**Kick-off memo: rotary selector switch for control panels**

Our machine-building customers choose between seven control circuits with a row of separate switches, and sometimes leave two on. They want one hand-turned switch that connects one circuit or none. We plan 100,000 a year at a works cost of no more than 5 euros.

**Switching**
- Positions 0 (off) and 1 to 7. Off must be one step from both 1 and 7.
- Each circuit has two terminals of its own. Two circuits must never be closed together.
- Let go anywhere, the knob must move on to a position by itself.
- Carry 20 A, the rating of the fuse ahead of it, with at most 65 K rise at the terminals in a cabinet at 40 °C.
- Switch 4 A inductive control loads (AC-15) at 380 V, 50 Hz.
- Turning the knob must open a circuit even if its contacts stick.
- Creepage from live parts to the shaft and to earthed metal: 6.3 mm.

**Hand and life**
- Turning torque 0.2 to 0.6 N m, with gloves.
- A push or pull of 50 N on the knob does no harm.
- 20 operations a day for ten years.
- No metal within reach on the front.
- Customers change the printed legend from the front.

**Fitting**
- Panel: sheet 1 to 2.5 mm thick, four 4.5 mm holes on a 36 mm square round a 12 mm hole.
- Wires of 1 to 2.5 mm² under our stock M3.5 terminal screws with captive clamps, tightened to 0.8 N m. A wire must stand a 50 N pull.
- Switches stand side by side: nothing over 55 x 55 mm, before or behind the panel.
- At most 75 mm deep behind the panel and 30 mm in front.
- At most 200 g, because it hangs from thin sheet.

The cabinet is dry, and its closed door guards the terminals.

---

**1. One live path, one gloved hand**

Only one circuit is closed at a time, so all the heat comes from one path at 20 A. I keep its strip below 5 A/mm², which means at least 4 mm². The hand brings 0.6 N m and 50 N along the shaft. Twenty operations a day for ten years make 73,000, so the contacts need a wear allowance and the detent should roll.

**2. Seven circuits in 75 mm of depth**

- Seven decks of 11.5 mm, one contact each, would reach 102 mm behind the panel.
- All seven contacts round one cam need fourteen 8 mm terminals with 3 mm walls. That is 154 mm of circumference: 49 mm across the terminals and about 57 mm over the screw heads. The limit is 55.
- Four decks, each with one contact above and one below a single cam, take 46 mm. The switch is then 67.5 mm deep behind the panel.

I take the four decks. They give eight contact places, and the one that would close at 0 stays empty. Eight steps of 45 degrees fill the circle. I leave out an end stop, so off lies between 7 and 1.

**3. Opening a contact that sticks**

If the cam closed the contacts and springs opened them, a stuck pair would stay shut. So the spring closes and the cam opens: its 18 mm rim pushes a follower outward, which lifts a bridge off two fixed contacts. A notch lets the bridge in. It serves the deck's other contact four steps later.

Each bridge breaks at two 2 mm gaps. A single 4 mm gap would need a notch floor at 9 - 4 - 0.6 = 4.4 mm radius, inside the cam's own 4.6 mm journal. With two gaps the floor lies at 6.4 mm.

The notch is 0.6 mm deeper than the gap, so the follower comes clear and the spring still loads worn tips. The spring has 3.5 turns of 0.45 mm wire, about 1.1 N/mm. Squeezed 2.8 mm it gives 3 N closed; squeezed 4.8 mm, 5 N open.

The flank's middle is 20.5 degrees from the notch's centre and 1.3 mm above its floor. Less the 0.6 mm, the gap there is already at least 0.7 mm. Halfway between positions, both neighbouring circuits are therefore open.

**4. A click that drives itself home**

An eight-lobed star wheel turns between two spring-loaded rollers. One roller would need twice the force, all of it on the plastic journals; two opposite ones cancel.

Each rises 2.1 mm to a crest. The springs (0.8 mm wire, 3.5 turns, about 3.7 N/mm) push with 15 N in the notch and 23 N on the crest. Ten degrees out, the torque is 2 x 19 N x 6.4 mm per radian = 0.24 N m. I estimate 0.4 N m at the knob with friction, and 0.53 if the grease is lost.

**5. Holding the stack within 200 g**

A U-frame of 2 mm steel, 40 mm wide with two 65 mm legs, weighs 2 x 40 x 130 x 0.00785 = 82 g. It would bring the switch to about 245 g. Two M3 x 65 tie screws do the same work for 6.4 g. They run from a steel mounting plate behind the panel, through detent housing and decks, to nuts in the rear cover.

They touch the earthed panel through the plate, and a live strip ends 1.1 mm from their passage. So each deck and the rear cover has a collar round each screw, 5 mm across and 5 mm long, that nests in the piece ahead. The path becomes 1.1 + 5 + 0.8 = 6.9 mm. Collars of 4.5 mm would give 6.4 mm, and the strip's 0.2 mm of play would cut that to 6.2, below the 6.3 required. The plastic cams sleeve the shaft; the shortest path to it runs over the rear cover's face to the clip, 5.8 + 1.5 = 7.3 mm.

**6. Strip that carries current and takes a screwdriver**

- The fixed contacts are 8 x 1 mm brass. At the tapped hole 4.5 mm² is left: 4.4 A/mm².
- The bridges are 1 mm copper. Beside a rivet 5.3 mm² is left: 3.8 A/mm².
- A formed collar lengthens the terminal thread from 1 to 2.1 mm, or 3.5 turns.
- The wire leaves past the deck's roof. Its pull presses the strip against a wall of the chamber and against a lug of the deck, which stands in a notch in the strip's edge.

**7. A panel between body and dial**

The body hangs behind the panel; the legend base, sheet and clear cover sit in front. The knob is fixed to the shaft, so panel thickness comes out of the gap beneath it: 2.5 mm at 1 mm sheet, 1.0 mm at 2.5 mm. The cover snaps over the panel screws. The knob's screw head lies 8.4 mm below the blade's crest.

The shaft is 5 mm square. A clip behind the last cam is shut in by the rear cover and takes push and pull.

**8. Shapes for 100,000 a year**

The cost limit favours repeated pieces. An eight-pointed bore lets one cam serve all four decks, and notches in both edges let one fixed contact serve both sides. That saves a second cam mould and a second die.

- Decks, detent housing, rear cover: PA6-GF30 V0, moulded along the shaft. Spring seats open to the rear, so no slides are needed.
- Cams PA6 V0, star wheel PA6-GF30, sliders acetal, followers PBT-GF30 V0: moulded, with no seam on cam track, lobes or noses.
- Fixed contacts (brass C260) and bridges (copper ETP): progressive stamping, then silver plating.
- Mounting plate: DC01, stamped, tapped and zinc plated.
- Shaft: free-cutting square bar, sawn, with turned ends and one milled flat.
- Rollers: cold headed. Springs: coiled.
- Knob and legend base ABS, cover PC: moulded. Legend and labels: die-cut film.

**Bought parts**

28 bimetal contact rivets, 14 terminal screws with clamps, 2 tie screws and nuts, 4 M4 x 8 panel screws, 1 M2.5 x 8 knob screw, 1 shaft clip.

**Order of assembly**

1. Rivet the tips into bridges and fixed contacts.
2. Set sliders and rollers astride the star wheel; put them into the detent housing. Slide in the springs, then the shaft. Grease.
3. Add a deck and its cam, turned to its position; then followers with bridges and springs; then the fixed contacts. Repeat for all four decks.
4. Fit clip, rear cover and nuts; add the mounting plate and drive the tie screws from the front.
5. Fit terminal screws and labels; test every position.
6. At the panel: base, panel screws, legend, cover, knob, knob screw.

**Check against the brief**

- Off next to 1 and 7; separate terminals; never two circuits closed: met.
- Moves on when let go: narrowly missed. By estimate, friction can hold it within 3 degrees of a crest (4.5 dry). All gaps are then open by about 0.7 mm or more. Any crest keeps a dead point, and 0.53 N m dry leaves little room for stronger springs, so I ask the buyer before release: may the knob rest there, with every circuit open? The AC-15 test must also break 4 A at these small gaps.
- 20 A with 65 K rise, and 4 A AC-15 at 380 V: to be tested.
- Opening stuck contacts: to be tested. With 0.2 N m beyond the detent and a flank of 4.8 mm per radian, about 40 N is available, less friction.
- Creepage 6.3 mm: 6.9 nominal. The strip's play can take 0.2 mm of it, which leaves 6.7; to be measured on first parts.
- Torque 0.2 to 0.6 N m: estimated 0.4, dry 0.53; to be tested, also with gloves.
- 50 N on the knob: about 3 MPa under the clip; to be tested.
- Ten years' life: to be tested. The glass-filled followers may wear the unfilled cams.
- No metal in reach: met; the knob's screw head lies 8.4 mm down a 5.5 mm hole, and the cover keeps fingers off the panel screws. Legend changed from the front: met, once the knob is off.
- Panel pattern and 1 to 2.5 mm sheet: met at both ends. At 2.5 mm the knob clears the cover by 1.0 mm, and the screws reach 8 - 2 - 2.5 = 3.5 mm, past all 3.2 mm of thread. Thicker sheet would soon bring the knob onto the cover.
- Wires of 1 to 2.5 mm², 0.8 N m and 50 N pull at the terminals: to be tested.
- Size: met, with a 50 x 50 mm front, 46 x 46 mm across the mounting plate, 67.5 mm behind and at most 26.5 mm in front.
- Mass: estimated 170 g; to be weighed.
- 5 euros: not costed; parts, tooling and labour must be added up before release. Shared cams and contacts, bimetal tips and slide-free housings serve it.

I also accept that 4 mm of air in series makes this a control switch, not an isolator. It has no arc chute, so its DC rating will be low, and nothing is sealed.

design.py (build123d, millimetres) builds the pieces and their assembly, and ends with product, the parts list, where each made piece names the folder of its shop programs. Its other words: bodies: what moves as one, the first standing still; joins: how the copies of a body hold; joints: a tree, each at 0 in the pose drawn; holds_by: the pair that keeps a setting, or hand, or load; stops: copies that meet at the end of a range; followers: pushed along until they touch; springs: their two ends; order: each copy with the way it comes from, and how far; show: about six seconds of the product at work; stands: false if it is held, hung or bolted down; mounted: what a wall, door or bench holds; in_place: wound, tied or threaded where it sits; yearly: how many are made in a year; spec: the ratings, loads, sizes and flows of such a product; turn: leaves its place by turning; tools: tool points with their payload. Part 1 of 2:

FILE: design.py
"""Rotary cam selector switch, 20 A: eight positions, four decks, seven double-break contacts.

Housings are built with the shaft along Z (the knob toward +Z), the terminals at the sides (X) and the contacts above and below (Y).
"""
from math import cos, radians, sin, sqrt, tan

from build123d import *


DRAFT, SHOW_DRAFT, GUIDE_DRAFT = 0.7, 1, 0.5  # usual; on polished faces; where a wall guides or holds a piece
RUN, PLAY, SLIP, SNUG = 0.3, 0.2, 0.1, 0.05  # clearances: running, nesting, on a steel part, and on the shaft
ROUND = 0.4  # moulded corners
POSITIONS = 8
STEP = 360 / POSITIONS

# Clear cover
COVER_W, COVER_H, COVER_CORNER, COVER_EDGE, COVER_WALL, COVER_INSIDE = 50, 7.5, 3.8, 1.2, 1.4, 47.3
FLUTE_PITCH, FLUTE_DEPTH, FLUTE_BAND = 0.6, 0.18, 0.7
LAND_W, WINDOW_W, WINDOW_H, WINDOW_Z = 6, 4, 1.3, -3.3  # a window for each catch, in a sunk land
NECK_HOLE = 11.5

# Legend sheet and its base
LEGEND_W, LEGEND_T = 46.6, 0.25
BASE_W, BASE_CORNER, BASE_H = 47, 2.3, COVER_H - COVER_WALL - LEGEND_T
BARB_W, BARB_OUT, BARB_FREE = 3.6, 0.55, 0.25
BARB_Z = COVER_H + WINDOW_Z + BARB_FREE
BASE_FACE, BASE_RIM, WELL_D, WELL_FLOOR = 1.5, 1.1, 8.6, 2
BEAM_L, BEAM_GAP = 24, 1.2  # the rim that carries a barb springs in over this length

# Panel mate: the usual cam switch pattern, four holes of 4.5 on a square of 36 round a hole of 12, in sheet of 1 to 2.5
FIX_PITCH, FIX_HOLE, FIX_THREAD, FIX_COLLAR, FIX_SCREW_L = 36, 4.5, 4, 1.2, 8
MOUNT_W, MOUNT_T, MOUNT_CORNER, MOUNT_HOLE, MOUNT_SINK = 46, 2, 4, 3.4, 6.3

# Knob
KNOB_GAP = 3.5  # the panel takes this up
HUB_D, HUB_H, HUB_EDGE = 25.5, 4.3, 0.8
BLADE_NOSE, BLADE_TAIL, BLADE_H = 16.3, 20.3, 16.5
NOSE_FULL, TAIL_FULL = 0.5, 0.64  # fullness of the arch; 0.55 is an ellipse
BLADE_T, BLADE_END_T, BLADE_EDGE = 8.6, 3.2, 1
POINTER_W, POINTER_DEPTH, POINTER_FROM = 0.5, 0.3, 12
KNOB_HOLE = 5.5
KNOB_WALL, NECK_D, NECK_L, SOCKET_TOP, KNOB_WEB, KNOB_SCREW_HOLE, KNOB_SCREW_L = 1.5, 10, 4.5, 4.5, 1.5, 2.9, 8

# Shaft: a flat on one corner lets the knob go on one way only
SHAFT_W, SHAFT_KEY, SHAFT_KEY_L, SHAFT_END_D, SHAFT_CHAMFER = 5, 1.2, 10, 5.2, 1
SHAFT_THREAD, SHAFT_PITCH, SHAFT_TAP_DEPTH, SHAFT_DRILL_DEPTH = 2.5, 0.45, 8.5, 10
CLIP_GROOVE, CLIP_D, CLIP_T, CLIP_MOUTH, GROOVE_W, SHAFT_TAIL = 4, 9, 0.7, 3.4, 0.75, 2.25  # DIN 6799, size 4
JOURNAL_D, JOURNAL_L, SHOULDER_D = 9.2, 1.5, 10.8
SOCKET_W, BEARING_D = SHAFT_W + SNUG, JOURNAL_D + RUN

# Detent housing and rear cover
END_D, DRUM_L = 38.5, 10.5
DRUM_FLOOR, DRUM_WALL = 2.1, 1.5
DRUM_ROOM = DRUM_L - DRUM_FLOOR
REAR_L, NOTCH_W, NOTCH_DEPTH = 9, 10.5, 2.3
REAR_WALL, REAR_FLOOR, REAR_POCKET = 1.8, 2.3, 7.6

# Detent: greased; pointed lobes and small rollers, 15 to 23 N on each; 0.4 N m at the knob, and 0.12 N m to spare on the way home
WHEEL_W, LOBE_ROOT, LOBE_POINT, LOBE_FLANK, LOBE_CREST = 5.4, 5, 8.2, 4.5, 0.4  # width and radii
ROLLER_D, AXLE_D, AXLE_L = 2.6, 1.2, 7.9
SLIDER_W, SLIDER_T, SLIDER_SKIRT, SLIDER_SEAT, SLIDER_TOP = 10, DRUM_ROOM - RUN, 1, 2.6, 7  # heights from the roller's axis
DETENT_PAD, DETENT_GUIDE_FROM, DETENT_GUIDE_T = 17.6, 6.8, 1.2
DETENT_SPRING_D, DETENT_WIRE, DETENT_COILS, DETENT_FREE = 7.6, 0.8, 3.5, 11.7
SEAT_DEPTH, RAMP_L, RAMP_H = 0.7, 1.2, 0.3  # the outer seat of every spring

# Tie screws; they are insulated by collars, each of which nests in the piece in front
TIE_X, TIE_THREAD, TIE_L, TIE_HEAD, TIE_HOLE, TIE_BOSS = 15.3, 3, 65, 5.5, 3.3, 8.4
COLLAR_D, COLLAR_L = 5, 5
NUT_AF, NUT_H = 5.5, 2.4
NEST_D, NEST_L = COLLAR_D + PLAY, COLLAR_L + RUN

# Decks
DECKS, DECK_PITCH, DECK_D, FLOOR = 4, 11.5, 39, 3.3
ROOM = DECK_PITCH - FLOOR
BARRIER_D, BARRIER_TOP, ROOF_HALF, ROOF_BEVEL, PILLAR_HALF = 41, 16.7, 10.7, 0.5, 2.4
CELL_IN, CELL_OUT, CELL_DEPTH, CELL_RIB, CELL_RIBS = 16.2, 19.3, 2.2, 1, (24, 38, 49)  # cells in the barriers, and the angles of their ribs
ROOF_T, SIDE_T, RIB_T, PILLAR_IN, SHELF_W = 1.2, 1.3, 1.1, 11.7, 1.6
GUIDE_FROM, GUIDE_TO, GUIDE_DEPTH = 6.1, 17.5, 1.1  # grooves in both faces of a floor, in which the followers run
CORE_IN, CORE_OUT, CORE_FROM = 7.8, 11.6, 5.4
ROOF_Y = DECK_D / 2 - ROOF_T

# Terminal mate: M3.5 screw with a captive clamp, for wires of 1 to 2.5 mm2 that come in past the roof, tightened to 0.8 N m
TERMINAL_ANGLE, TERMINAL_R, TERMINAL_HALF = 28, 15.4, 3.6
TERMINAL_THREAD, TERMINAL_PITCH, TERMINAL_SCREW_L, TERMINAL_NECK = 3.5, 0.6, 7, 2.9
CLAMP_T, CLAMP_FLAT, CLAMP_LIP, CLAMP_ANGLE = 1, 2.55, 1, 20
CLAMP_TOP = CLAMP_T + CLAMP_LIP * sin(radians(CLAMP_ANGLE))

# Fixed contacts: 8 mm2 of brass strip, with 3.5 turns of formed thread
STRIP_T, STRIP_W, STRIP_BEND, THREAD_COLLAR = 1, 8, 0.8, 1.1
CONTACT_Y, CONTACT_END, CONTACT_BEND = 11.1, 3.2, 90 - TERMINAL_ANGLE
CONTACT_KNEE = (CONTACT_Y - TERMINAL_R * sin(radians(TERMINAL_ANGLE))) / cos(radians(TERMINAL_ANGLE))
KNEE_X = TERMINAL_R * cos(radians(TERMINAL_ANGLE)) - CONTACT_KNEE * sin(radians(TERMINAL_ANGLE))
KNEE_SETBACK = (STRIP_BEND + STRIP_T) * tan(radians(CONTACT_BEND / 2))
LOCK_X, LOCK_W, LOCK_H, LOCK_CORNER = 9.1, 1.4, 1, 0.3  # a lug of the deck stands in a notch in the strip's edge, and takes the wire's pull
LOCK_NOTCH_W, LOCK_NOTCH_DEPTH = LOCK_W + 2 * PLAY, LOCK_H + SLIP
TIP_X, TIP_D, TIP_H, TIP_DOME, TIP_SHANK, TIP_HOLE, TIP_SET_D, TIP_SET_H = 5.8, 5, 0.7, 0.2, 2.5, 2.6, 3.6, 0.4

# Bridges: two gaps in series; 3 N when closed, 2.5 N with worn tips and 5 N when open
GAP = 2
BRIDGE_L, BRIDGE_W, BRIDGE_WAIST, BRIDGE_NOTCH, BRIDGE_CORNER, CUP_D, CUP_H = 16.8, 7.9, 6.7, 2.8, 0.25, 5.2, 0.5
BRIDGE_Y = CONTACT_Y + 2 * TIP_H + GAP
CONTACT_SPRING_D, CONTACT_WIRE, CONTACT_COILS, CONTACT_FREE = 5, 0.45, 3.5, 8.1

# Cams and followers: greased, with a pressure angle of 30 degrees; the notch is deeper than the gap, so that the spring loads the tips despite wear
CAM_R, CAM_T, CAM_SHOULDER, CAM_RIM, OVERTRAVEL = 9, 6, 3, 1.4, 0.6
CAM_DWELL, CAM_FLANK = 5, 36  # degrees from the notch's middle to the ends of its floor and of its flanks
FOLLOWER_T, FOLLOWER_W, FORK_W, FORK_H, NOSE_R = 2.5, ROOM + 2 * GUIDE_DEPTH - RUN, BRIDGE_WAIST + PLAY, 3.2, 1.2
FORK_Y = BRIDGE_Y - CUP_H

# Labels
LABEL_T, LABEL_ANGLE, LABEL_L = 0.15, 60, 47.5
BAND_W, BAND_ANGLE = 9.4, 350

# Places along the shaft, from the cover's face
DRUM_REAR = -COVER_H - MOUNT_T - DRUM_L
STACK_REAR = DRUM_REAR - DECKS * DECK_PITCH
SHAFT_FRONT = KNOB_GAP + SOCKET_TOP
GROOVE_FRONT = STACK_REAR - JOURNAL_L
SHAFT_L = SHAFT_FRONT - GROOVE_FRONT + GROOVE_W + SHAFT_TAIL

TIES = [(TIE_X, 0), (-TIE_X, 0)]
HALF_TURNS = [Rot(Z=0), Rot(Z=180)]
UP = (Align.CENTER, Align.CENTER, Align.MIN)
DOWN = (Align.CENTER, Align.CENTER, Align.MAX)
ABOVE = (Align.CENTER, Align.MIN)


def polar(r, angle):
    return Vector(r, 0).rotate(Axis.Z, angle)


def on_terminal(out, along):
    """A point of a deck: out along the terminal screw, and along the terminal's face."""
    return tuple(Vector(out, along).rotate(Axis.Z, TERMINAL_ANGLE))[:2]


def drafted(sketch, height, angle=DRAFT):
    """A level sketch extruded up or down, its sides leaning in."""
    prisms = [Solid.extrude(face, (0, 0, height)) for face in sketch.faces()]
    foot = Plane(sketch.faces()[0].center(), z_dir=(0, 0, height))
    return [prism.draft([f for f in prism.faces() if abs(f.normal_at().Z) < 0.5], foot, angle) for prism in prisms]


def pin(d, z, height, angle=DRAFT):
    """A drafted round that is d across at z."""
    return Solid.make_cone(d / 2, d / 2 - abs(height) * tan(radians(angle)), abs(height), Plane((0, 0, z), z_dir=(0, 0, height)))


def square_socket(mouth, bottom, keyed=False):
    """A drafted seat for the shaft, which it fits at the bottom."""
    with BuildSketch(Plane.XY.offset(bottom)) as square:
        Rectangle(SOCKET_W, SOCKET_W)
        if keyed:
            chamfer(square.vertices().sort_by_distance((SHAFT_W, SHAFT_W))[0], SHAFT_KEY)
    return drafted(square.sketch, mouth - bottom, -DRAFT)


def spring_seat(d, pad, reach):
    """The seat of a spring that stands along Y. It is open to the rear, where the squeezed spring is slid in up a ramp."""
    with BuildPart() as seat:
        with BuildSketch(Plane.YZ):
            front = pad - SEAT_DEPTH - RUN
            Polygon((front, d), (front, -reach), (pad + RAMP_H, -reach), (pad, RAMP_L - reach), (pad, d), align=None)
        extrude(amount=d, both=True)
        with BuildSketch(Plane.XZ):
            with Locations((0, -reach / 2)):
                SlotCenterToCenter(reach, d + PLAY, rotation=90)
        extrude(amount=-DECK_D, mode=Mode.INTERSECT)
    return seat.part


def guide_grooves(face, depth):
    """For the upper and the lower follower."""
    with BuildSketch(Plane.XY.offset(face)) as grooves:
        with GridLocations(0, GUIDE_FROM + GUIDE_TO, 1, 2):
            Rectangle(FOLLOWER_T + PLAY, GUIDE_TO - GUIDE_FROM)
    return drafted(grooves.sketch, depth, GUIDE_DRAFT)


def lobe_flank():
    """From the valley on +Y to the next point of the star wheel."""
    return RadiusArc(polar(LOBE_ROOT, 90), polar(LOBE_POINT, 90 + STEP / 2), -LOBE_FLANK)


def off_flank(angle, distance):
    """The radius of a point that lies so many degrees past the valley, and so far outside the flank."""
    centre = lobe_flank().edge().arc_center.rotate(Axis.Z, -angle)
    return centre.Y + sqrt((LOBE_FLANK + distance) ** 2 - centre.X ** 2)


ROLLER_Y = off_flank(0, ROLLER_D / 2)
DETENT_LIFT = off_flank(STEP / 2, -LOBE_CREST) + LOBE_CREST + ROLLER_D / 2 - ROLLER_Y
DETENT_SPRING_L = round(DETENT_PAD - ROLLER_Y - SLIDER_SEAT, 2)
CONTACT_SPRING_L = round(ROOF_Y - FORK_Y - STRIP_T, 2)


def blade_arch(inset):
    """The knob's blade seen from the side."""
    top = BLADE_H - inset
    with BuildSketch(Plane.YZ.offset(-BLADE_T)) as arch:
        with BuildLine():
            for end, full in ((BLADE_NOSE - inset, NOSE_FULL), (inset - BLADE_TAIL, TAIL_FULL)):
                Bezier((end, 0), (end - end * tan(radians(SHOW_DRAFT)), top * full), (end * full, top), (0, top))
            Line((BLADE_NOSE - inset, 0), (inset - BLADE_TAIL, 0))
        make_face()
    return Solid.extrude(arch.sketch.face(), (2 * BLADE_T, 0, 0))


def blade_plan(inset):
    """The knob's blade seen from the front: a lens."""
    with BuildSketch() as plan:
        with BuildLine():
            flanks = [ThreePointArc((side * (BLADE_END_T / 2 - inset), BLADE_NOSE + BLADE_EDGE), (side * (BLADE_T / 2 - inset), 0),
                                    (side * (BLADE_END_T / 2 - inset), -BLADE_TAIL - BLADE_EDGE)) for side in (1, -1)]
            for end in (0, 1):
                Line(flanks[0] @ end, flanks[1] @ end)
        make_face()
        if inset:
            with Locations((0, (BLADE_NOSE - BLADE_TAIL) / 2)):
                Rectangle(BLADE_T, BLADE_NOSE + BLADE_TAIL - 4 * inset, mode=Mode.INTERSECT)
    return drafted(plan.sketch, BLADE_H + BLADE_EDGE, SHOW_DRAFT)


def make_knob():
    with BuildPart() as blade:
        add(blade_plan(0))
        add(blade_arch(0), mode=Mode.INTERSECT)
        fillet([e for e in blade.edges() if e.center().Z > BLADE_EDGE and abs(e.center().X) > BLADE_EDGE], BLADE_EDGE)
    with BuildSketch() as line:
        with Locations((0, POINTER_FROM)):
            Rectangle(POINTER_W, BLADE_NOSE, align=ABOVE)
    with BuildPart() as pointer:  # the line that the position is read by
        add(drafted(line.sketch, BLADE_H, -DRAFT))
        add(blade_arch(POINTER_DEPTH), mode=Mode.SUBTRACT)
    with BuildPart() as hollow:  # cored from behind
        add(blade_plan(KNOB_WALL))
        add(blade_arch(KNOB_WALL + POINTER_DEPTH), mode=Mode.INTERSECT)
        add(pin(HUB_D - 2 * KNOB_WALL, 0, HUB_H - KNOB_WALL))
        add(pin(NECK_D + 3 * PLAY, BLADE_H, -BLADE_H), mode=Mode.SUBTRACT)
    with BuildPart() as knob:
        add(pin(HUB_D, 0, HUB_H))
        fillet(knob.edges().sort_by(Axis.Z)[-1], HUB_EDGE)
        add(blade.part)
        add([pointer.part, hollow.part], mode=Mode.SUBTRACT)
        add(pin(NECK_D, 0, -NECK_L))
        add(square_socket(-NECK_L, SOCKET_TOP, keyed=True), mode=Mode.SUBTRACT)
        add(pin(KNOB_HOLE, BLADE_H + PLAY, SOCKET_TOP + KNOB_WEB - BLADE_H - PLAY), mode=Mode.SUBTRACT)
        Hole(KNOB_SCREW_HOLE / 2)
    return knob.part


def make_cover():
    with BuildSketch(Plane.XY.offset(-COVER_H)) as outline:
        RectangleRounded(COVER_W, COVER_W, COVER_CORNER)
    with BuildSketch(Plane.XY.offset(-COVER_H)) as inside:
        RectangleRounded(COVER_INSIDE, COVER_INSIDE, COVER_CORNER - COVER_WALL)
    with BuildPart() as flute:
        with BuildSketch(Plane.XY.rotated((0, -SHOW_DRAFT, 0)).offset(FLUTE_BAND)):
            Polygon((-FLUTE_DEPTH, 0), (FLUTE_DEPTH / 2, -1.5 * FLUTE_DEPTH), (FLUTE_DEPTH / 2, 1.5 * FLUTE_DEPTH), align=None)
        extrude(amount=COVER_H)
    straight = COVER_W / 2 - COVER_CORNER
    along, around = round(2 * straight / FLUTE_PITCH), round(radians(90) * COVER_CORNER / FLUTE_PITCH)
    side = [Pos(COVER_W / 2, straight * ((2 * i + 1) / along - 1)) for i in range(along)]
    side += [Pos(straight, straight) * Rot(Z=90 * (i + 0.5) / around) * Pos(COVER_CORNER, 0) for i in range(around)]
    flutes = [Rot(Z=90 * quarter) * Pos(Z=-COVER_H) * place for quarter in range(4) for place in side]
    with BuildPart() as cover:
        add(drafted(outline.sketch, COVER_H, SHOW_DRAFT))
        fillet(cover.edges().group_by(Axis.Z)[-1], COVER_EDGE)
        add(drafted(inside.sketch, COVER_H - COVER_WALL), mode=Mode.SUBTRACT)
        fillet(cover.edges().filter_by_position(Axis.Z, -COVER_WALL - SLIP, -COVER_WALL + SLIP), LEGEND_T)
        Hole(NECK_HOLE / 2)
        with Locations((0, 0, WINDOW_Z)):  # the upper and the lower window
            Box(WINDOW_W, COVER_W, WINDOW_H, align=UP, mode=Mode.SUBTRACT)
        with Locations([place for place in flutes if abs(place.position.X) > LAND_W / 2]):
            add(flute.part, mode=Mode.SUBTRACT)
        with Locations([Rot(Z=turn) * Pos(COVER_W / 2 - FLUTE_DEPTH, 0, FLUTE_BAND - COVER_H) * Rot(Y=-SHOW_DRAFT) for turn in (90, 270)]):
            Box(COVER_WALL, LAND_W, COVER_H, align=(Align.MIN, Align.CENTER, Align.MIN), mode=Mode.SUBTRACT)
    return cover.part


def make_legend():
    with BuildPart() as legend:
        with BuildSketch():
            RectangleRounded(LEGEND_W, LEGEND_W, BASE_CORNER)
            Circle(NECK_HOLE / 2, mode=Mode.SUBTRACT)
        extrude(amount=LEGEND_T)
    return legend.part


def make_base():
    """Sits on the panel's front at z = 0, and takes the panel screws in four wells."""
    with BuildSketch(Plane.XY.offset(BARB_Z)) as outline:
        RectangleRounded(BASE_W, BASE_W, BASE_CORNER)
    with BuildSketch() as pockets:
        Rectangle(BASE_W - 2 * BASE_RIM, BASE_W - 2 * BASE_RIM)
        with GridLocations(FIX_PITCH + WELL_D, FIX_PITCH + WELL_D, 2, 2):
            RectangleRounded(2 * (WELL_D + BASE_RIM), 2 * (WELL_D + BASE_RIM), WELL_D / 2 + BASE_RIM, mode=Mode.SUBTRACT)
        Circle(NECK_HOLE / 2 + BASE_RIM, mode=Mode.SUBTRACT)
        for angle in (45, -45):
            Rectangle(FIX_PITCH * sqrt(2), BASE_RIM, rotation=angle, mode=Mode.SUBTRACT)
        fillet(pockets.vertices(), ROUND)
    with BuildPart() as base:
        add(drafted(outline.sketch, -BARB_Z) + drafted(outline.sketch, BASE_H - BARB_Z))
        add(drafted(pockets.sketch, BASE_H - BASE_FACE), mode=Mode.SUBTRACT)
        add(pin(NECK_HOLE, 0, BASE_H), mode=Mode.SUBTRACT)
        with GridLocations(FIX_PITCH, FIX_PITCH, 2, 2):
            Hole(FIX_HOLE / 2)
            add(pin(WELL_D, BASE_H, WELL_FLOOR - BASE_H), mode=Mode.SUBTRACT)
        with GridLocations(0, BASE_W - 2 * BASE_RIM - BEAM_GAP - PLAY, 1, 2):
            Box(BEAM_L, BEAM_GAP, BASE_H, align=UP, mode=Mode.SUBTRACT)
        with BuildSketch(Plane.YZ):  # barbs with a lead-in of 32 degrees
            root, point = BASE_W / 2 - PLAY, BASE_W / 2 + BARB_OUT
            Polygon((root, BARB_Z), (point, BARB_Z), (point, BARB_Z + PLAY), (root, BASE_H), align=None)
            mirror(about=Plane.YZ)
        extrude(amount=BARB_W / 2, both=True)
    return base.part


def make_mounting_plate():  # sits on the panel's back
    with BuildPart() as plate:
        with BuildSketch():
            RectangleRounded(MOUNT_W, MOUNT_W, MOUNT_CORNER)
            Circle(NECK_HOLE / 2, mode=Mode.SUBTRACT)
        extrude(amount=MOUNT_T)
        with GridLocations(FIX_PITCH, FIX_PITCH, 2, 2):  # tapped collars
            Cylinder((FIX_THREAD + MOUNT_T) / 2, FIX_COLLAR, align=DOWN)
            Hole(FIX_THREAD / 2)
        with Locations([(x, y, MOUNT_T) for x, y in TIES]):
            CounterSinkHole(MOUNT_HOLE / 2, MOUNT_SINK / 2, counter_sink_angle=90)
    return plate.part


def make_detent_housing():
    """A cup, open to the rear at z = 0, where the first deck closes it. It is drafted both ways, so that the band runs straight."""
    channel = SLIDER_W + RUN
    with BuildSketch() as room:  # guides, spring pads and bosses
        Circle(END_D / 2 - DRUM_WALL)
        with Locations(TIES):
            Circle(TIE_BOSS / 2, mode=Mode.SUBTRACT)
        with Locations(HALF_TURNS):
            for side, edge in ((1, Align.MIN), (-1, Align.MAX)):
                with Locations((side * channel / 2, DETENT_GUIDE_FROM)):  # a guide, and a rib that props it on the wall
                    Rectangle(DETENT_GUIDE_T, END_D / 2, align=(edge, Align.MIN), mode=Mode.SUBTRACT)
                    Rectangle(END_D / 2, DETENT_GUIDE_T, align=(edge, Align.MIN), mode=Mode.SUBTRACT)
            with Locations((0, DETENT_PAD - SEAT_DEPTH)):
                Rectangle(channel, DRUM_WALL, align=ABOVE, mode=Mode.SUBTRACT)
        fillet(room.vertices(), ROUND / 2)
    seat = Pos(Z=DRUM_ROOM / 2) * spring_seat(DETENT_SPRING_D, DETENT_PAD, DRUM_ROOM / 2)
    with BuildPart() as housing:
        add([pin(END_D, DRUM_L / 2, side * DRUM_L / 2) for side in (1, -1)])
        add(drafted(room.sketch, DRUM_ROOM, GUIDE_DRAFT), mode=Mode.SUBTRACT)
        with Locations(HALF_TURNS):
            add(seat, mode=Mode.SUBTRACT)
        Hole(BEARING_D / 2)
        with Locations(TIES):
            add([pin(TIE_HOLE, DRUM_L, -DRUM_L, -GUIDE_DRAFT), pin(NEST_D, 0, NEST_L)], mode=Mode.SUBTRACT)
    return housing.part


def make_star_wheel():
    flank = lobe_flank()
    lobe = [flank, flank.mirror(Plane.YZ)]
    with BuildPart() as wheel:
        with BuildSketch() as star:
            with BuildLine():
                add([side.rotate(Axis.Z, i * STEP) for i in range(POSITIONS) for side in lobe])
            make_face()
            fillet(star.vertices().sort_by_distance((0, 0))[POSITIONS:], LOBE_CREST)
        extrude(amount=WHEEL_W / 2, both=True)
        Cylinder(SHOULDER_D / 2, DRUM_ROOM - RUN)
        Cylinder(JOURNAL_D / 2, DRUM_ROOM + 2 * JOURNAL_L)
        for side in (1, -1):
            add(square_socket(side * (DRUM_ROOM / 2 + JOURNAL_L), 0), mode=Mode.SUBTRACT)
    return wheel.part


def make_slider():  # its cheeks carry the roller along Y through the origin, and its spring stands on Z between two wings
    with BuildSketch(Plane.XY.offset(SLIDER_SEAT)) as outline:
        RectangleRounded(SLIDER_W, SLIDER_T, ROUND)
    with BuildSketch(Plane.XY.offset(SLIDER_SEAT)) as for_spring:
        Rectangle(DETENT_SPRING_D + PLAY, 2 * SLIDER_T)
    with BuildSketch(Plane.XY.offset(ROLLER_D / 2 + PLAY)) as for_wheel:
        Rectangle(2 * SLIDER_W, WHEEL_W + RUN)
    with BuildPart() as slider:
        add(drafted(outline.sketch, SLIDER_TOP - SLIDER_SEAT, GUIDE_DRAFT) + drafted(outline.sketch, -SLIDER_SEAT - SLIDER_SKIRT, GUIDE_DRAFT))
        add(drafted(for_spring.sketch, SLIDER_TOP, -DRAFT) + drafted(for_wheel.sketch, -SLIDER_TOP, -DRAFT), mode=Mode.SUBTRACT)
        with BuildSketch(Plane.XZ):
            with Locations((0, -SLIDER_SKIRT - SLIP / 2)):
                SlotCenterToCenter(2 * SLIDER_SKIRT, AXLE_D + SLIP, rotation=90)
        extrude(amount=SLIDER_T, both=True, mode=Mode.SUBTRACT)
    return slider.part


def make_roller():  # turns on its thin ends, so that it rolls on the star wheel
    with BuildPart() as roller:
        Cylinder(ROLLER_D / 2, WHEEL_W)
        Cylinder(AXLE_D / 2, AXLE_L)
        chamfer(roller.edges().filter_by(GeomType.CIRCLE).group_by(SortBy.RADIUS)[-1], PLAY)
    return roller.part


def make_deck():
    """The floor's front is z = 0; the walls stand toward the rear, where the next deck closes them in."""
    under, behind, foot = CONTACT_Y - STRIP_T, TERMINAL_R - STRIP_T - SLIP, TERMINAL_HALF + PLAY
    screw_room = (TERMINAL_THREAD + STRIP_T) / 2 + PLAY
    with BuildSketch() as floor:  # stands out at the sides as a barrier between the terminals
        Circle(BARRIER_D / 2)
        Rectangle(BARRIER_D, 2 * BARRIER_TOP, mode=Mode.INTERSECT)
        Circle(DECK_D / 2 - ROOF_T / 2)
    with BuildSketch() as roofs:
        with Locations((0, CONTACT_Y + PLAY)):
            Rectangle(2 * ROOF_HALF, DECK_D, align=ABOVE)
        Circle(DECK_D / 2, mode=Mode.INTERSECT)
        chamfer(roofs.vertices().group_by(Axis.Y)[-1], ROOF_BEVEL)
        with BuildSketch(mode=Mode.SUBTRACT) as chamber:  # the arc chamber, with a pad for the spring
            Circle(ROOF_Y)
            Rectangle(2 * (ROOF_HALF - SIDE_T), DECK_D, mode=Mode.INTERSECT)
            with Locations((0, ROOF_Y - SEAT_DEPTH)):
                Rectangle(CONTACT_SPRING_D + 2 * RIB_T, DECK_D, align=ABOVE, mode=Mode.SUBTRACT)
            by_x = chamber.vertices().group_by(Axis.X)
            fillet(by_x[0] + by_x[-1], ROUND)
        mirror(about=Plane.XZ)
    with BuildSketch() as pillars:  # carry the tie screws, and the foot of each fixed contact in a notch
        edge = [(PILLAR_IN, on_terminal(PILLAR_IN, -screw_room)[1]), on_terminal(behind, -screw_room), on_terminal(behind, -foot),
                on_terminal(TERMINAL_R, -foot), (DECK_D / 2, PILLAR_HALF)]
        Polygon(*edge[::-1], *[(x, -y) for x, y in edge], align=None)
        Circle(DECK_D / 2, mode=Mode.INTERSECT)
        by_x = pillars.vertices().group_by(Axis.X)
        fillet(by_x[0] + by_x[-1], ROUND)
        mirror(about=Plane.YZ)
    with BuildSketch() as shelves:  # carry the fixed contacts, with a pit for each rivet
        heel, rib, end = on_terminal(behind - SHELF_W, screw_room), FOLLOWER_T / 2 + PLAY, CONTACT_END - PLAY
        pit, half = under - TIP_SET_H - PLAY, TIP_SET_D / 2 + PLAY
        Polygon((rib, heel[1]), heel, on_terminal(behind, screw_room), on_terminal(behind, CONTACT_KNEE - KNEE_SETBACK),
                (KNEE_X - KNEE_SETBACK - PLAY, under), (TIP_X + half, under), (TIP_X + half, pit), (TIP_X - half, pit), (TIP_X - half, under),
                (end, under), (end, CONTACT_Y), (rib, CONTACT_Y), align=None)
        Circle(CAM_R + RUN, mode=Mode.SUBTRACT)
        mirror(about=Plane.YZ)
        mirror(about=Plane.XZ)
    with BuildSketch(Plane.XY.offset(-FLOOR)) as lugs:  # from shelf to roof; each locks a fixed contact
        with GridLocations(2 * LOCK_X, 2 * CONTACT_Y - STRIP_T, 2, 2):
            Rectangle(LOCK_W, 2 * STRIP_T)
    with BuildSketch() as cells:
        Circle(CELL_OUT)
        Circle(CELL_IN, mode=Mode.SUBTRACT)
        with Locations((ROOF_HALF, PILLAR_HALF + 1.5 * CELL_RIB)):
            Rectangle(CELL_OUT, CELL_OUT, align=Align.MIN, mode=Mode.INTERSECT)
        for angle in CELL_RIBS:
            Rectangle(BARRIER_D, CELL_RIB, rotation=angle, mode=Mode.SUBTRACT)
        fillet(cells.vertices(), ROUND / 2)
        mirror(about=Plane.YZ)
        mirror(about=Plane.XZ)
    with BuildSketch() as coring:
        Circle(CORE_OUT)
        Circle(CORE_IN, mode=Mode.SUBTRACT)
        Rectangle(2 * CORE_FROM, DECK_D, mode=Mode.SUBTRACT)
        fillet(coring.vertices(), ROUND)
    seat = Pos(Z=-FLOOR - ROOM / 2) * spring_seat(CONTACT_SPRING_D, ROOF_Y, ROOM / 2)
    with BuildPart() as deck:
        add(drafted(floor.sketch, -FLOOR))
        for walls in (roofs, pillars, shelves):
            add(drafted(walls.sketch, -DECK_PITCH, GUIDE_DRAFT))
        add(drafted(lugs.sketch, -LOCK_H, GUIDE_DRAFT))
        for pockets in (cells, coring):
            add(drafted(pockets.sketch, -CELL_DEPTH), mode=Mode.SUBTRACT)
        add(guide_grooves(0, -GUIDE_DEPTH) + guide_grooves(-FLOOR, GUIDE_DEPTH), mode=Mode.SUBTRACT)
        with Locations(HALF_TURNS):
            add(seat, mode=Mode.SUBTRACT)
        Hole(BEARING_D / 2)
        with Locations(TIES):
            add(pin(COLLAR_D, 0, COLLAR_L))
            add([pin(TIE_HOLE, COLLAR_L, -COLLAR_L - DECK_PITCH, -GUIDE_DRAFT), pin(NEST_D, -DECK_PITCH, NEST_L)], mode=Mode.SUBTRACT)
    return deck.part


def make_rear_cover():
    """Its face, z = 0, closes the last deck; the shaft's clip is shut in between the last cam and a step in its bearing."""
    bearing = JOURNAL_L + GROOVE_W + SLIP
    pocket = bearing + SHAFT_TAIL + PLAY
    with BuildSketch() as bosses:  # each holds a nut in a hexagon
        with Locations(TIES):
            Circle(TIE_BOSS / 2)
        Circle((END_D - REAR_WALL) / 2, mode=Mode.INTERSECT)
    with BuildSketch(Plane.XY.offset(-REAR_FLOOR)) as nut:
        RegularPolygon((NUT_AF + SNUG) / 2, 6, major_radius=False, rotation=30)
    with BuildPart() as cover:
        add(pin(END_D, 0, -REAR_L))
        add(pin(END_D - 2 * REAR_WALL, -REAR_L, REAR_L - REAR_FLOOR), mode=Mode.SUBTRACT)  # hollow
        add(pin(BEARING_D + 2 * REAR_WALL, 0, -pocket - REAR_WALL))
        fillet(cover.edges().filter_by_position(Axis.Z, -REAR_FLOOR - SLIP, -REAR_FLOOR + SLIP), 2 * ROUND)
        add(drafted(bosses.sketch, -REAR_FLOOR - NUT_H - RUN))
        with Locations((0, 0, -REAR_L)):
            Box(END_D, NOTCH_W, NOTCH_DEPTH, align=UP, mode=Mode.SUBTRACT)
        Cylinder(BEARING_D / 2, bearing, align=DOWN, mode=Mode.SUBTRACT)
        Cylinder(REAR_POCKET / 2, pocket, align=DOWN, mode=Mode.SUBTRACT)
        add(guide_grooves(0, -GUIDE_DEPTH), mode=Mode.SUBTRACT)
        with Locations(TIES):
            add(pin(COLLAR_D, 0, COLLAR_L))
            add([pin(TIE_HOLE, COLLAR_L, -COLLAR_L - REAR_L, -GUIDE_DRAFT), *drafted(nut.sketch, -REAR_L, -GUIDE_DRAFT)], mode=Mode.SUBTRACT)
    return cover.part


def make_cam():  # the notch faces +Y and works both followers of its deck; the eight-pointed bore sets it at any position
    floor, length = CAM_R - GAP - OVERTRAVEL, ROOM + 2 * JOURNAL_L - SLIP
    with BuildSketch(Plane.XY.offset(-CAM_T / 2)) as coring:
        inner, outer = SHOULDER_D / 2 + SLIP, CAM_R - CAM_RIM
        SlotArc(Edge.make_circle((inner + outer) / 2, start_angle=90 + CAM_FLANK, end_angle=90 - CAM_FLANK), outer - inner)
    with BuildPart() as cam:
        with BuildSketch() as track:
            with BuildLine():
                ThreePointArc(polar(floor, 90 + CAM_DWELL), (0, floor), polar(floor, 90 - CAM_DWELL))
                for side in (1, -1):
                    ThreePointArc(polar(floor, 90 + side * CAM_DWELL), polar((floor + CAM_R) / 2, 90 + side * (CAM_DWELL + CAM_FLANK) / 2),
                                  polar(CAM_R, 90 + side * CAM_FLANK))
                ThreePointArc(polar(CAM_R, 90 + CAM_FLANK), (0, -CAM_R), polar(CAM_R, 90 - CAM_FLANK))
            make_face()
            fillet(track.vertices().group_by(Axis.Y)[-1], CAM_SHOULDER)
        extrude(amount=CAM_T / 2, both=True)
        add(drafted(coring.sketch, CAM_T - CAM_RIM), mode=Mode.SUBTRACT)
        Cylinder(SHOULDER_D / 2, ROOM - RUN)
        Cylinder(JOURNAL_D / 2, length)
        for side in (1, -1):
            with Locations(Rot(Z=0), Rot(Z=STEP)):
                add(square_socket(side * length / 2, 0), mode=Mode.SUBTRACT)
    return cam.part


def make_follower():  # the bridge lies between its two rails on z = 0; they run in the floors' grooves, right down to the nose
    tip = CAM_R - FORK_Y
    with BuildSketch() as rails:
        with GridLocations(0, (FOLLOWER_W + FORK_W) / 2, 1, 2):
            RectangleRounded(FOLLOWER_T, (FOLLOWER_W - FORK_W) / 2, ROUND / 2)
    with BuildPart() as follower:
        add(drafted(rails.sketch, FORK_H, GUIDE_DRAFT) + drafted(rails.sketch, tip + SLIP, GUIDE_DRAFT))
        with BuildSketch(Plane.XZ):
            Polygon((FOLLOWER_T / 2, 0), (-FOLLOWER_T / 2, 0), (-NOSE_R, tip + NOSE_R), (NOSE_R, tip + NOSE_R), align=None)
            with Locations((0, tip + NOSE_R)):
                Circle(NOSE_R)
        extrude(amount=FORK_W / 2 + RUN, both=True)
    return follower.part


def make_bridge():  # its waist keys into the follower, and a half-sheared cup seats the spring
    with BuildPart() as bridge:
        with BuildSketch() as outline:
            Rectangle(BRIDGE_L, BRIDGE_W)
            with GridLocations(0, BRIDGE_W + BRIDGE_WAIST, 1, 2):
                Rectangle(BRIDGE_NOTCH, BRIDGE_W, mode=Mode.SUBTRACT)
            fillet(outline.vertices(), BRIDGE_CORNER)
        extrude(amount=STRIP_T)
        with GridLocations(2 * TIP_X, 0, 2, 1):
            Hole(TIP_HOLE / 2)
        Cylinder(CUP_D / 2, CUP_H, align=DOWN)
        with Locations((0, 0, STRIP_T)):
            Hole(CUP_D / 2, CUP_H)
    return bridge.part


def make_fixed_contact():  # the wire lies on z = 0, opposite the tapped collar; the leg with the tip is bent up
    knee = Vector(CONTACT_KNEE, 0)
    inner = Vector(CONTACT_KNEE - STRIP_T * tan(radians(CONTACT_BEND / 2)), STRIP_T)
    end = knee + polar(KNEE_X - CONTACT_END, CONTACT_BEND)
    leg = Pos(0, CONTACT_KNEE) * Rot(X=CONTACT_BEND)
    with BuildPart() as contact:
        with BuildSketch(Plane.YZ) as side:
            Polygon((-TERMINAL_HALF, 0), knee, end, end + polar(STRIP_T, CONTACT_BEND + 90), inner, (-TERMINAL_HALF, STRIP_T), align=None)
            fillet(side.vertices().sort_by_distance(knee)[0], STRIP_BEND + STRIP_T)
            fillet(side.vertices().sort_by_distance(inner)[0], STRIP_BEND)
        extrude(amount=STRIP_W / 2, both=True)
        Cylinder((TERMINAL_THREAD + STRIP_T) / 2, STRIP_T + THREAD_COLLAR, align=UP)
        Cylinder(TERMINAL_THREAD / 2, STRIP_T + THREAD_COLLAR, align=UP, mode=Mode.SUBTRACT)
        with Locations(leg * Pos(0, KNEE_X - TIP_X)):
            Cylinder(TIP_HOLE / 2, STRIP_T, align=UP, mode=Mode.SUBTRACT)
        with BuildSketch(leg * Pos(0, KNEE_X - LOCK_X)):  # both edges are notched, so that it fits either side of the deck
            with GridLocations(STRIP_W, 0, 2, 1):
                RectangleRounded(2 * LOCK_NOTCH_DEPTH, LOCK_NOTCH_W, LOCK_CORNER)
        extrude(amount=STRIP_T, both=True, mode=Mode.SUBTRACT)
    return contact.part


def film(d, angle, length):
    """A label as it lies round the body, centred on +Y."""
    with BuildPart() as label:
        with BuildSketch(Plane.XZ.rotated((0, 0, 90 - angle / 2))):
            with Locations((d / 2, 0)):
                Rectangle(LABEL_T, length, align=(Align.MIN, Align.CENTER))
        revolve(revolution_arc=angle)
    return label.part


def make_terminal_label():
    return film(DECK_D, LABEL_ANGLE, LABEL_L)


def make_rating_band():
    return film(END_D, BAND_ANGLE, BAND_W)


def make_shaft():  # square bar from its front end at z = 0, tapped for the knob's screw and grooved for the clip
    with BuildPart() as shaft:
        Cylinder(SHAFT_END_D / 2 + SHAFT_CHAMFER, SHAFT_L, align=DOWN)
        chamfer(shaft.edges().filter_by(GeomType.CIRCLE), SHAFT_CHAMFER)
        Box(SHAFT_W, SHAFT_W, SHAFT_L, align=DOWN, mode=Mode.INTERSECT)
        with BuildSketch():
            with Locations((SHAFT_W / 2, SHAFT_W / 2)):
                RegularPolygon(SHAFT_KEY, 4)
        extrude(amount=-SHAFT_KEY_L, mode=Mode.SUBTRACT)
        with Locations((0, 0, GROOVE_FRONT - SHAFT_FRONT)):
            Cylinder(SHAFT_W, GROOVE_W, align=DOWN, mode=Mode.SUBTRACT)
            Cylinder(CLIP_GROOVE / 2, GROOVE_W, align=DOWN)
        Hole(SHAFT_THREAD / 2, SHAFT_TAP_DEPTH)
        Hole((SHAFT_THREAD - SHAFT_PITCH) / 2, SHAFT_DRILL_DEPTH)
    return shaft.part


def spring(d, wire, length):
    with BuildPart() as coil:
        Cylinder(d / 2, length, align=UP)
        Hole(d / 2 - wire)
    return coil.part


def make_contact_spring():
    return spring(CONTACT_SPRING_D, CONTACT_WIRE, CONTACT_SPRING_L)


def make_detent_spring():
    return spring(DETENT_SPRING_D, DETENT_WIRE, DETENT_SPRING_L)


# Bought parts

def make_tip():  # a bimetal contact rivet, ordered with a low head, as set in the strip
    with BuildPart() as tip:
        with BuildSketch(Plane.XZ):
            with BuildLine():
                Polyline((0, TIP_H), (0, -STRIP_T - TIP_SET_H), (TIP_SET_D / 2, -STRIP_T - TIP_SET_H), (TIP_SET_D / 2, -STRIP_T),
                         (TIP_SHANK / 2, -STRIP_T), (TIP_SHANK / 2, 0), (TIP_D / 2, 0), (TIP_D / 2, TIP_H - TIP_DOME))
                TangentArc((0, TIP_H), (TIP_D / 2, TIP_H - TIP_DOME), tangent=(1, 0))
            make_face()
        revolve()
    return tip.part


def cross_recess(span, top):
    with BuildPart() as recess:
        with BuildSketch(Plane.XY.offset(top)):
            for angle in (0, 90):
                Rectangle(span, span / 6, rotation=angle)
            Rectangle(span / 3, span / 3, rotation=45)
        extrude(amount=-span * 0.4)
        with Locations((0, 0, top)):
            Cone(span / 7, span / 2, span * 0.4, align=DOWN, mode=Mode.INTERSECT)
    return recess.part


def pan_screw(d, length, head_d, head_h):
    with BuildPart() as screw:
        with BuildSketch(Plane.XZ):
            with BuildLine():
                Polyline((0, head_h), (0, -length), (0.38 * d, -length), (d / 2, 0.12 * d - length), (d / 2, 0), (head_d / 2, 0), (head_d / 2, 0.45 * head_h))
                TangentArc((0, head_h), (head_d / 2, 0.45 * head_h), tangent=(1, 0))
            make_face()
        revolve()
        add(cross_recess(0.85 * head_d, head_h), mode=Mode.SUBTRACT)
    return screw.part


def make_terminal_screw():  # its thread is rolled after the clamp is on the neck, and lifts the clamp
    with BuildPart() as screw:
        add(pan_screw(TERMINAL_THREAD, TERMINAL_SCREW_L, head_d=6.4, head_h=2.5))
        Cylinder(TERMINAL_THREAD, CLAMP_T + RUN, align=DOWN, mode=Mode.SUBTRACT)
        Cylinder(TERMINAL_NECK / 2, CLAMP_T + RUN, align=DOWN)
    return screw.part


def make_clamp():
    """Comes on its screw; its back is z = 0. The wire runs along Y, and a lip at each side keeps it in."""
    knee, inner = Vector(CLAMP_FLAT + CLAMP_T * tan(radians(CLAMP_ANGLE / 2)), 0), Vector(CLAMP_FLAT, -CLAMP_T)
    end = inner + polar(CLAMP_LIP, -CLAMP_ANGLE)
    with BuildPart() as clamp:
        with BuildSketch(Plane.XZ) as side:
            Polygon((0, 0), (0, -CLAMP_T), inner, end, end + polar(CLAMP_T, 90 - CLAMP_ANGLE), knee, align=None)
            fillet(side.vertices().sort_by_distance(knee)[0], 2 * CLAMP_T)
            fillet(side.vertices().sort_by_distance(inner)[0], CLAMP_T)
            mirror(about=Plane.YZ)
        extrude(amount=TERMINAL_HALF, both=True)
        Hole((TERMINAL_NECK + PLAY) / 2)
    return clamp.part


def make_panel_screw():
    return pan_screw(FIX_THREAD, FIX_SCREW_L, head_d=8, head_h=3.1)


def make_knob_screw():
    return pan_screw(SHAFT_THREAD, KNOB_SCREW_L, head_d=5, head_h=2.1)


def make_tie_screw():
    r, head, sink = TIE_THREAD / 2, TIE_HEAD / 2, MOUNT_SINK / 2
    with BuildPart() as screw:
        with BuildSketch(Plane.XZ):
            Polygon((0, 0), (0, -TIE_L), (r - RUN, -TIE_L), (r, RUN - TIE_L), (r, r - sink), (head, head - sink), (head, 0), align=None)
        revolve()
        add(cross_recess(TIE_THREAD, 0), mode=Mode.SUBTRACT)
    return screw.part


def make_nut():
    with BuildPart() as nut:
        with BuildSketch():
            RegularPolygon(NUT_AF / 2, 6, major_radius=False, rotation=30)
        extrude(amount=NUT_H)
        Hole(TIE_THREAD / 2)
    return nut.part


def make_clip():
    with BuildPart() as clip:
        with BuildSketch():
            Circle(CLIP_D / 2)
            Circle(CLIP_GROOVE / 2, mode=Mode.SUBTRACT)
            Rectangle(CLIP_MOUTH, CLIP_D, align=(Align.CENTER, Align.MAX), mode=Mode.SUBTRACT)
        extrude(amount=CLIP_T)
    return clip.part


def at(z):
    """A place on the shaft's axis, z from the cover's face."""
    return Plane((z, 0, COVER_W / 2), x_dir=(0, 1, 0), z_dir=(1, 0, 0)).location

OUTWARD = Rot(X=-90)  # stands a piece's Z along Y
DECK_PLACES = [at(DRUM_REAR - i * DECK_PITCH) for i in range(DECKS)]
ROOMS = [deck * Pos(Z=-FLOOR - ROOM / 2) for deck in DECK_PLACES]
# The contacts in the order in which they close. A cam's notch closes a deck's other contact four steps later; the last upper place would close at 0, and is empty.
UPPER, LOWER = ROOMS, [room * Rot(Z=180) for room in ROOMS]
CONTACTS = UPPER[:-1] + LOWER[-1:] + LOWER[:-1]
CAM_PLACES = [place * Rot(Z=STEP * n) for n, place in enumerate(CONTACTS[:DECKS], 1)]
SIDES = [place * Rot(Y=side) for place in CONTACTS for side in (0, 180)]
TERMINALS = [side * Plane(on_terminal(TERMINAL_R, 0), x_dir=(0, 0, -1), z_dir=on_terminal(1, 0)).location for side in SIDES]
DETENTS = [at(DRUM_REAR + DRUM_ROOM / 2) * turn * Pos(Y=ROLLER_Y) for turn in HALF_TURNS]

if __name__ == "__main__":
    deck, cam, follower, bridge, contact, tip = make_deck(), make_cam(), make_follower(), make_bridge(), make_fixed_contact(), make_tip()
    clamp, terminal_screw, contact_spring, detent_spring = make_clamp(), make_terminal_screw(), make_contact_spring(), make_detent_spring()
    slider, roller, nut, tie_screw, panel_screw = make_slider(), make_roller(), make_nut(), make_tie_screw(), make_panel_screw()
    assembly = Compound(children=[
        at(DRUM_REAR) * make_detent_housing(),  # Detent housing-1
        *[place * deck for place in DECK_PLACES],  # Deck
        at(STACK_REAR) * make_rear_cover(),  # Rear cover-1
        *[at(-COVER_H) * Pos(tie) * tie_screw for tie in TIES],  # Tie screw
        *[at(STACK_REAR - REAR_FLOOR - NUT_H) * Pos(tie) * nut for tie in TIES],  # Tie nut
        at(SHAFT_FRONT) * make_shaft(),  # Shaft-1
        at(GROOVE_FRONT - (GROOVE_W + CLIP_T) / 2) * make_clip(),  # Shaft clip-1
        at(DRUM_REAR + DRUM_ROOM / 2) * make_star_wheel(),  # Star wheel-1
        *[place * OUTWARD * slider for place in DETENTS],  # Detent slider
        *[place * roller for place in DETENTS],  # Detent roller
        *[place * Pos(Y=SLIDER_SEAT) * OUTWARD * detent_spring for place in DETENTS],  # Detent spring
        *[place * cam for place in CAM_PLACES],  # Cam
        *[place * Pos(Y=FORK_Y) * OUTWARD * follower for place in CONTACTS],  # Follower
        *[place * Pos(Y=BRIDGE_Y) * OUTWARD * bridge for place in CONTACTS],  # Bridge
        *[side * Pos(TIP_X, BRIDGE_Y) * Rot(X=90) * tip for side in SIDES],  # Moving tip
        *[place * Pos(Y=FORK_Y + STRIP_T) * OUTWARD * contact_spring for place in CONTACTS],  # Contact spring
        *[place * Rot(Y=180) * contact for place in TERMINALS],  # Fixed contact
        *[side * Pos(TIP_X, CONTACT_Y) * OUTWARD * tip for side in SIDES],  # Fixed tip
        *[place * Pos(Z=CLAMP_TOP) * clamp for place in TERMINALS],  # Wire clamp
        *[place * Pos(Z=CLAMP_TOP) * terminal_screw for place in TERMINALS],  # Terminal screw
        at(DRUM_REAR - PLAY - LABEL_L / 2) * make_terminal_label(),  # Terminal label-1
        at(DRUM_REAR + DRUM_L / 2) * make_rating_band(),  # Rating band-1
        at(-COVER_H - MOUNT_T) * make_mounting_plate(),  # Mounting plate-1
        at(-COVER_H) * make_base(),  # Legend base-1
        *[at(WELL_FLOOR - COVER_H) * place * panel_screw for place in GridLocations(FIX_PITCH, FIX_PITCH, 2, 2)],  # Panel screw
        at(BASE_H - COVER_H) * make_legend(),  # Legend sheet-1
        at(0) * make_cover(),  # Clear cover-1
        at(KNOB_GAP) * make_knob(),  # Knob-1
        at(SHAFT_FRONT + KNOB_WEB) * make_knob_screw(),  # Knob screw-1
    ])


def copies(name, numbers):
    return [f"{name}-{n}" for n in numbers]


def point(place, *local):
    return [round(v, 3) for v in (place * Pos(*local)).position]


def way(place, *local):
    return [round(v, 4) for v in (place * Pos(*local)).position - place.position]


def pair(n):
    """The numbers of the two terminals of contact n."""
    return 2 * n - 1, 2 * n


def from_rear(*names):
    return {"put": list(names), "from": [-1, 0, 0], "travel": 90}


def from_front(*names):
    return {"put": list(names), "from": [1, 0, 0], "travel": 70}


def contact_steps(n):
    """Contact n: tips riveted, bridge and spring laid in the follower, and all slid into the deck."""
    out = way(CONTACTS[n - 1], 0, 1, 0)
    inward = [-v for v in out]
    steps = [{"group": f"tipped bridge {n}", "steps": [{"put": [f"Bridge-{n}"]}, {"put": copies("Moving tip", pair(n)), "from": inward, "travel": 5}]},
             {"group": f"mover {n}", "steps": [{"put": [f"Follower-{n}"]}, {"put": [f"@tipped bridge {n}"], "from": out, "travel": 8},
                                               {"put": [f"Contact spring-{n}"], "from": out, "travel": 8}]},
             from_rear(f"@mover {n}")]
    for k in pair(n):
        steps += [{"group": f"tipped contact {k}", "steps": [{"put": [f"Fixed contact-{k}"]}, {"put": [f"Fixed tip-{k}"], "from": out, "travel": 5}]},
                  from_rear(f"@tipped contact {k}")]
    return steps


def deck_of(n):
    """The deck and the cam of contact n."""
    return (n - 1) % DECKS + 1


def deck_steps(d):
    return [from_rear(f"Deck-{d}"), from_rear(f"Cam-{d}"), *[step for n in WAYS if deck_of(n) == d for step in contact_steps(n)]]


def slider_steps(n):
    """Slider n takes its roller, and is set astride the star wheel."""
    out = way(DETENTS[n - 1], 0, 1, 0)
    return [{"group": f"slider {n}", "steps": [{"put": [f"Detent slider-{n}"]}, {"put": [f"Detent roller-{n}"], "from": [-v for v in out], "travel": 5}]},
            {"put": [f"@slider {n}"], "from": out, "travel": 10}]


WAYS = range(1, len(CONTACTS) + 1)
POLES = range(1, len(TERMINALS) + 1)
TERMINAL = {"bought": "terminal screw M3.5 x 7 with captive self-lifting clamp, pan head, cross recess", "material": "steel", "finish": "#bcc276 zinc"}
TIP = {"bought": "bimetal contact rivet, silver-nickel on copper, 5 x 0.7, shank 2.5", "material": "copper", "finish": "silver", "grams": 0.19, "set": True}

product = {
    "name": "Rotary cam selector switch, 20 A, 0 to 7",
    "yearly": 100000,
    "pieces": {
        "Detent housing": {"folder": "detent_housing", "material": "PA6-GF30 V0", "finish": "black plastic"},
        "Deck": {"folder": "deck", "material": "PA6-GF30 V0", "finish": "#e4e3d8 plastic"},
        "Rear cover": {"folder": "rear_cover", "material": "PA6-GF30 V0", "finish": "#262827 plastic"},
        "Shaft": {"folder": "shaft", "material": "free-cutting steel 11SMnPb30", "finish": "zinc steel"},
        "Star wheel": {"folder": "star_wheel", "material": "PA6-GF30", "finish": "white plastic"},
        "Detent slider": {"folder": "detent_slider", "material": "acetal (POM)", "finish": "white plastic"},
        "Detent roller": {"folder": "detent_roller", "material": "cold-heading steel C10C", "finish": "zinc steel"},
        "Detent spring": {"folder": "detent_spring", "material": "spring steel", "finish": "blackened steel"},
        "Cam": {"folder": "cam", "material": "PA6 V0", "finish": "white plastic"},
        "Follower": {"folder": "follower", "material": "PBT-GF30 V0", "finish": "grey plastic"},
        "Bridge": {"folder": "bridge", "material": "copper ETP", "finish": "silver"},
        "Contact spring": {"folder": "contact_spring", "material": "stainless spring steel 301", "finish": "stainless steel"},
        "Fixed contact": {"folder": "fixed_contact", "material": "brass C260", "finish": "silver"},
        "Terminal label": {"folder": "terminal_label", "material": "polyester film", "finish": "#c9d9ee plastic"},
        "Rating band": {"folder": "rating_band", "material": "polyester film", "finish": "white plastic"},
        "Mounting plate": {"folder": "mounting_plate", "material": "steel DC01", "finish": "zinc steel"},
        "Legend base": {"folder": "legend_base", "material": "ABS", "finish": "#8b918e plastic"},
        "Legend sheet": {"folder": "legend_sheet", "material": "polyester film", "finish": "#1c1f22 plastic"},
        "Clear cover": {"folder": "clear_cover", "material": "PC", "finish": "clear"},
        "Knob": {"folder": "knob", "material": "ABS", "finish": "black plastic"},
        "Moving tip": TIP,
        "Fixed tip": TIP,
        "Wire clamp": {**TERMINAL, "grams": 0.4},
        "Terminal screw": {**TERMINAL, "grams": 0.8,
                           "threads": [{"male": True, "d": TERMINAL_THREAD, "pitch": TERMINAL_PITCH, "from": [0, 0, -CLAMP_T - RUN], "to": [0, 0, -TERMINAL_SCREW_L]}]},
        "Tie screw": {"bought": "countersunk screw DIN 965 M3 x 65, cross recess, with locking patch", "material": "steel", "finish": "zinc steel", "grams": 3.2,
                      "threads": [{"male": True, "d": TIE_THREAD, "pitch": 0.5, "from": [0, 0, 20 - TIE_L], "to": [0, 0, -TIE_L]}]},
        "Tie nut": {"bought": "ISO4032 M3"},
        "Panel screw": {"bought": "ISO7045 M4x8"},
        "Knob screw": {"bought": "ISO7045 M2.5x8"},  # ordered with a locking patch on its thread
        "Shaft clip": {"bought": "DIN6799 4"},
    },
    "bodies": {
        "frame": ["Detent housing-1"],
        "rotor": ["Shaft-1", "Shaft clip-1", "Star wheel-1", "Knob-1", "Knob screw-1", *copies("Cam", range(1, DECKS + 1))],
        # A roller is free to turn in its slider
        **{f"detent {n}": [f"Detent slider-{n}", f"Detent roller-{n}"] for n in (1, 2)},
        **{f"follower {n}": [f"Follower-{n}"] for n in WAYS},
        **{f"bridge {n}": [f"Bridge-{n}", *copies("Moving tip", pair(n))] for n in WAYS},
    },
    "joins": [
        ["Clear cover-1", "Legend base-1", "snap"],
        ["Rating band-1", "Detent housing-1", "glue"],
        *[["Terminal label-1", deck, "glue"] for deck in copies("Deck", range(1, DECKS + 1))],
        *[[f"Fixed tip-{k}", f"Fixed contact-{k}", "stake"] for k in POLES],
        *[[f"Moving tip-{k}", f"Bridge-{n}", "stake"] for n in WAYS for k in pair(n)],
    ],
    "joints": [
        # No end stop: 7 is followed by 0. Both rollers hold the wheel
        {"name": "turn", "type": "hinge", "on": "frame", "moves": "rotor", "at": point(at(0), 0, 0, 0), "axis": [-1, 0, 0], "holds_by": ["Detent roller-1", "Star wheel-1"]},
        *[{"name": f"click {n}", "type": "slide", "on": "frame", "moves": f"detent {n}", "at": point(place, 0, 0, 0), "axis": way(place, 0, 1, 0),
           "range": [0, round(DETENT_LIFT + SLIP / 2, 2)]} for n, place in enumerate(DETENTS, 1)],
        *[{"name": f"lift {n}", "type": "slide", "on": "frame", "moves": f"follower {n}", "at": point(place, 0, FORK_Y, 0), "axis": way(place, 0, 1, 0),
           "range": [-GAP - OVERTRAVEL, 0]} for n, place in enumerate(CONTACTS, 1)],
        *[{"name": f"contact {n}", "type": "slide", "on": "frame", "moves": f"bridge {n}", "at": point(place, 0, BRIDGE_Y, 0), "axis": way(place, 0, 1, 0),
           "range": [-GAP, 0]} for n, place in enumerate(CONTACTS, 1)],
    ],
    "stops": [{"joint": f"contact {n}", "at": -GAP, "between": [f"Moving tip-{2 * n}", f"Fixed tip-{2 * n}"]} for n in WAYS],
    "followers": [
        *[{"joint": f"click {n}", "between": [f"Detent roller-{n}", "Star wheel-1"], "toward": -1} for n in (1, 2)],
        *[{"joint": f"lift {n}", "between": [f"Follower-{n}", f"Cam-{deck_of(n)}"], "toward": -1} for n in WAYS],
        *[{"joint": f"contact {n}", "between": [f"Bridge-{n}", f"Follower-{n}"], "toward": -1} for n in WAYS],
    ],
    "springs": [
        *[{"copy": f"Detent spring-{n}", "from": [f"detent {n}", point(place, 0, SLIDER_SEAT, 0)], "to": ["frame", point(place, 0, SLIDER_SEAT + DETENT_SPRING_L, 0)]}
          for n, place in enumerate(DETENTS, 1)],
        *[{"copy": f"Contact spring-{n}", "from": [f"bridge {n}", point(place, 0, FORK_Y + STRIP_T, 0)], "to": ["frame", point(place, 0, ROOF_Y, 0)]}
          for n, place in enumerate(CONTACTS, 1)],
    ],
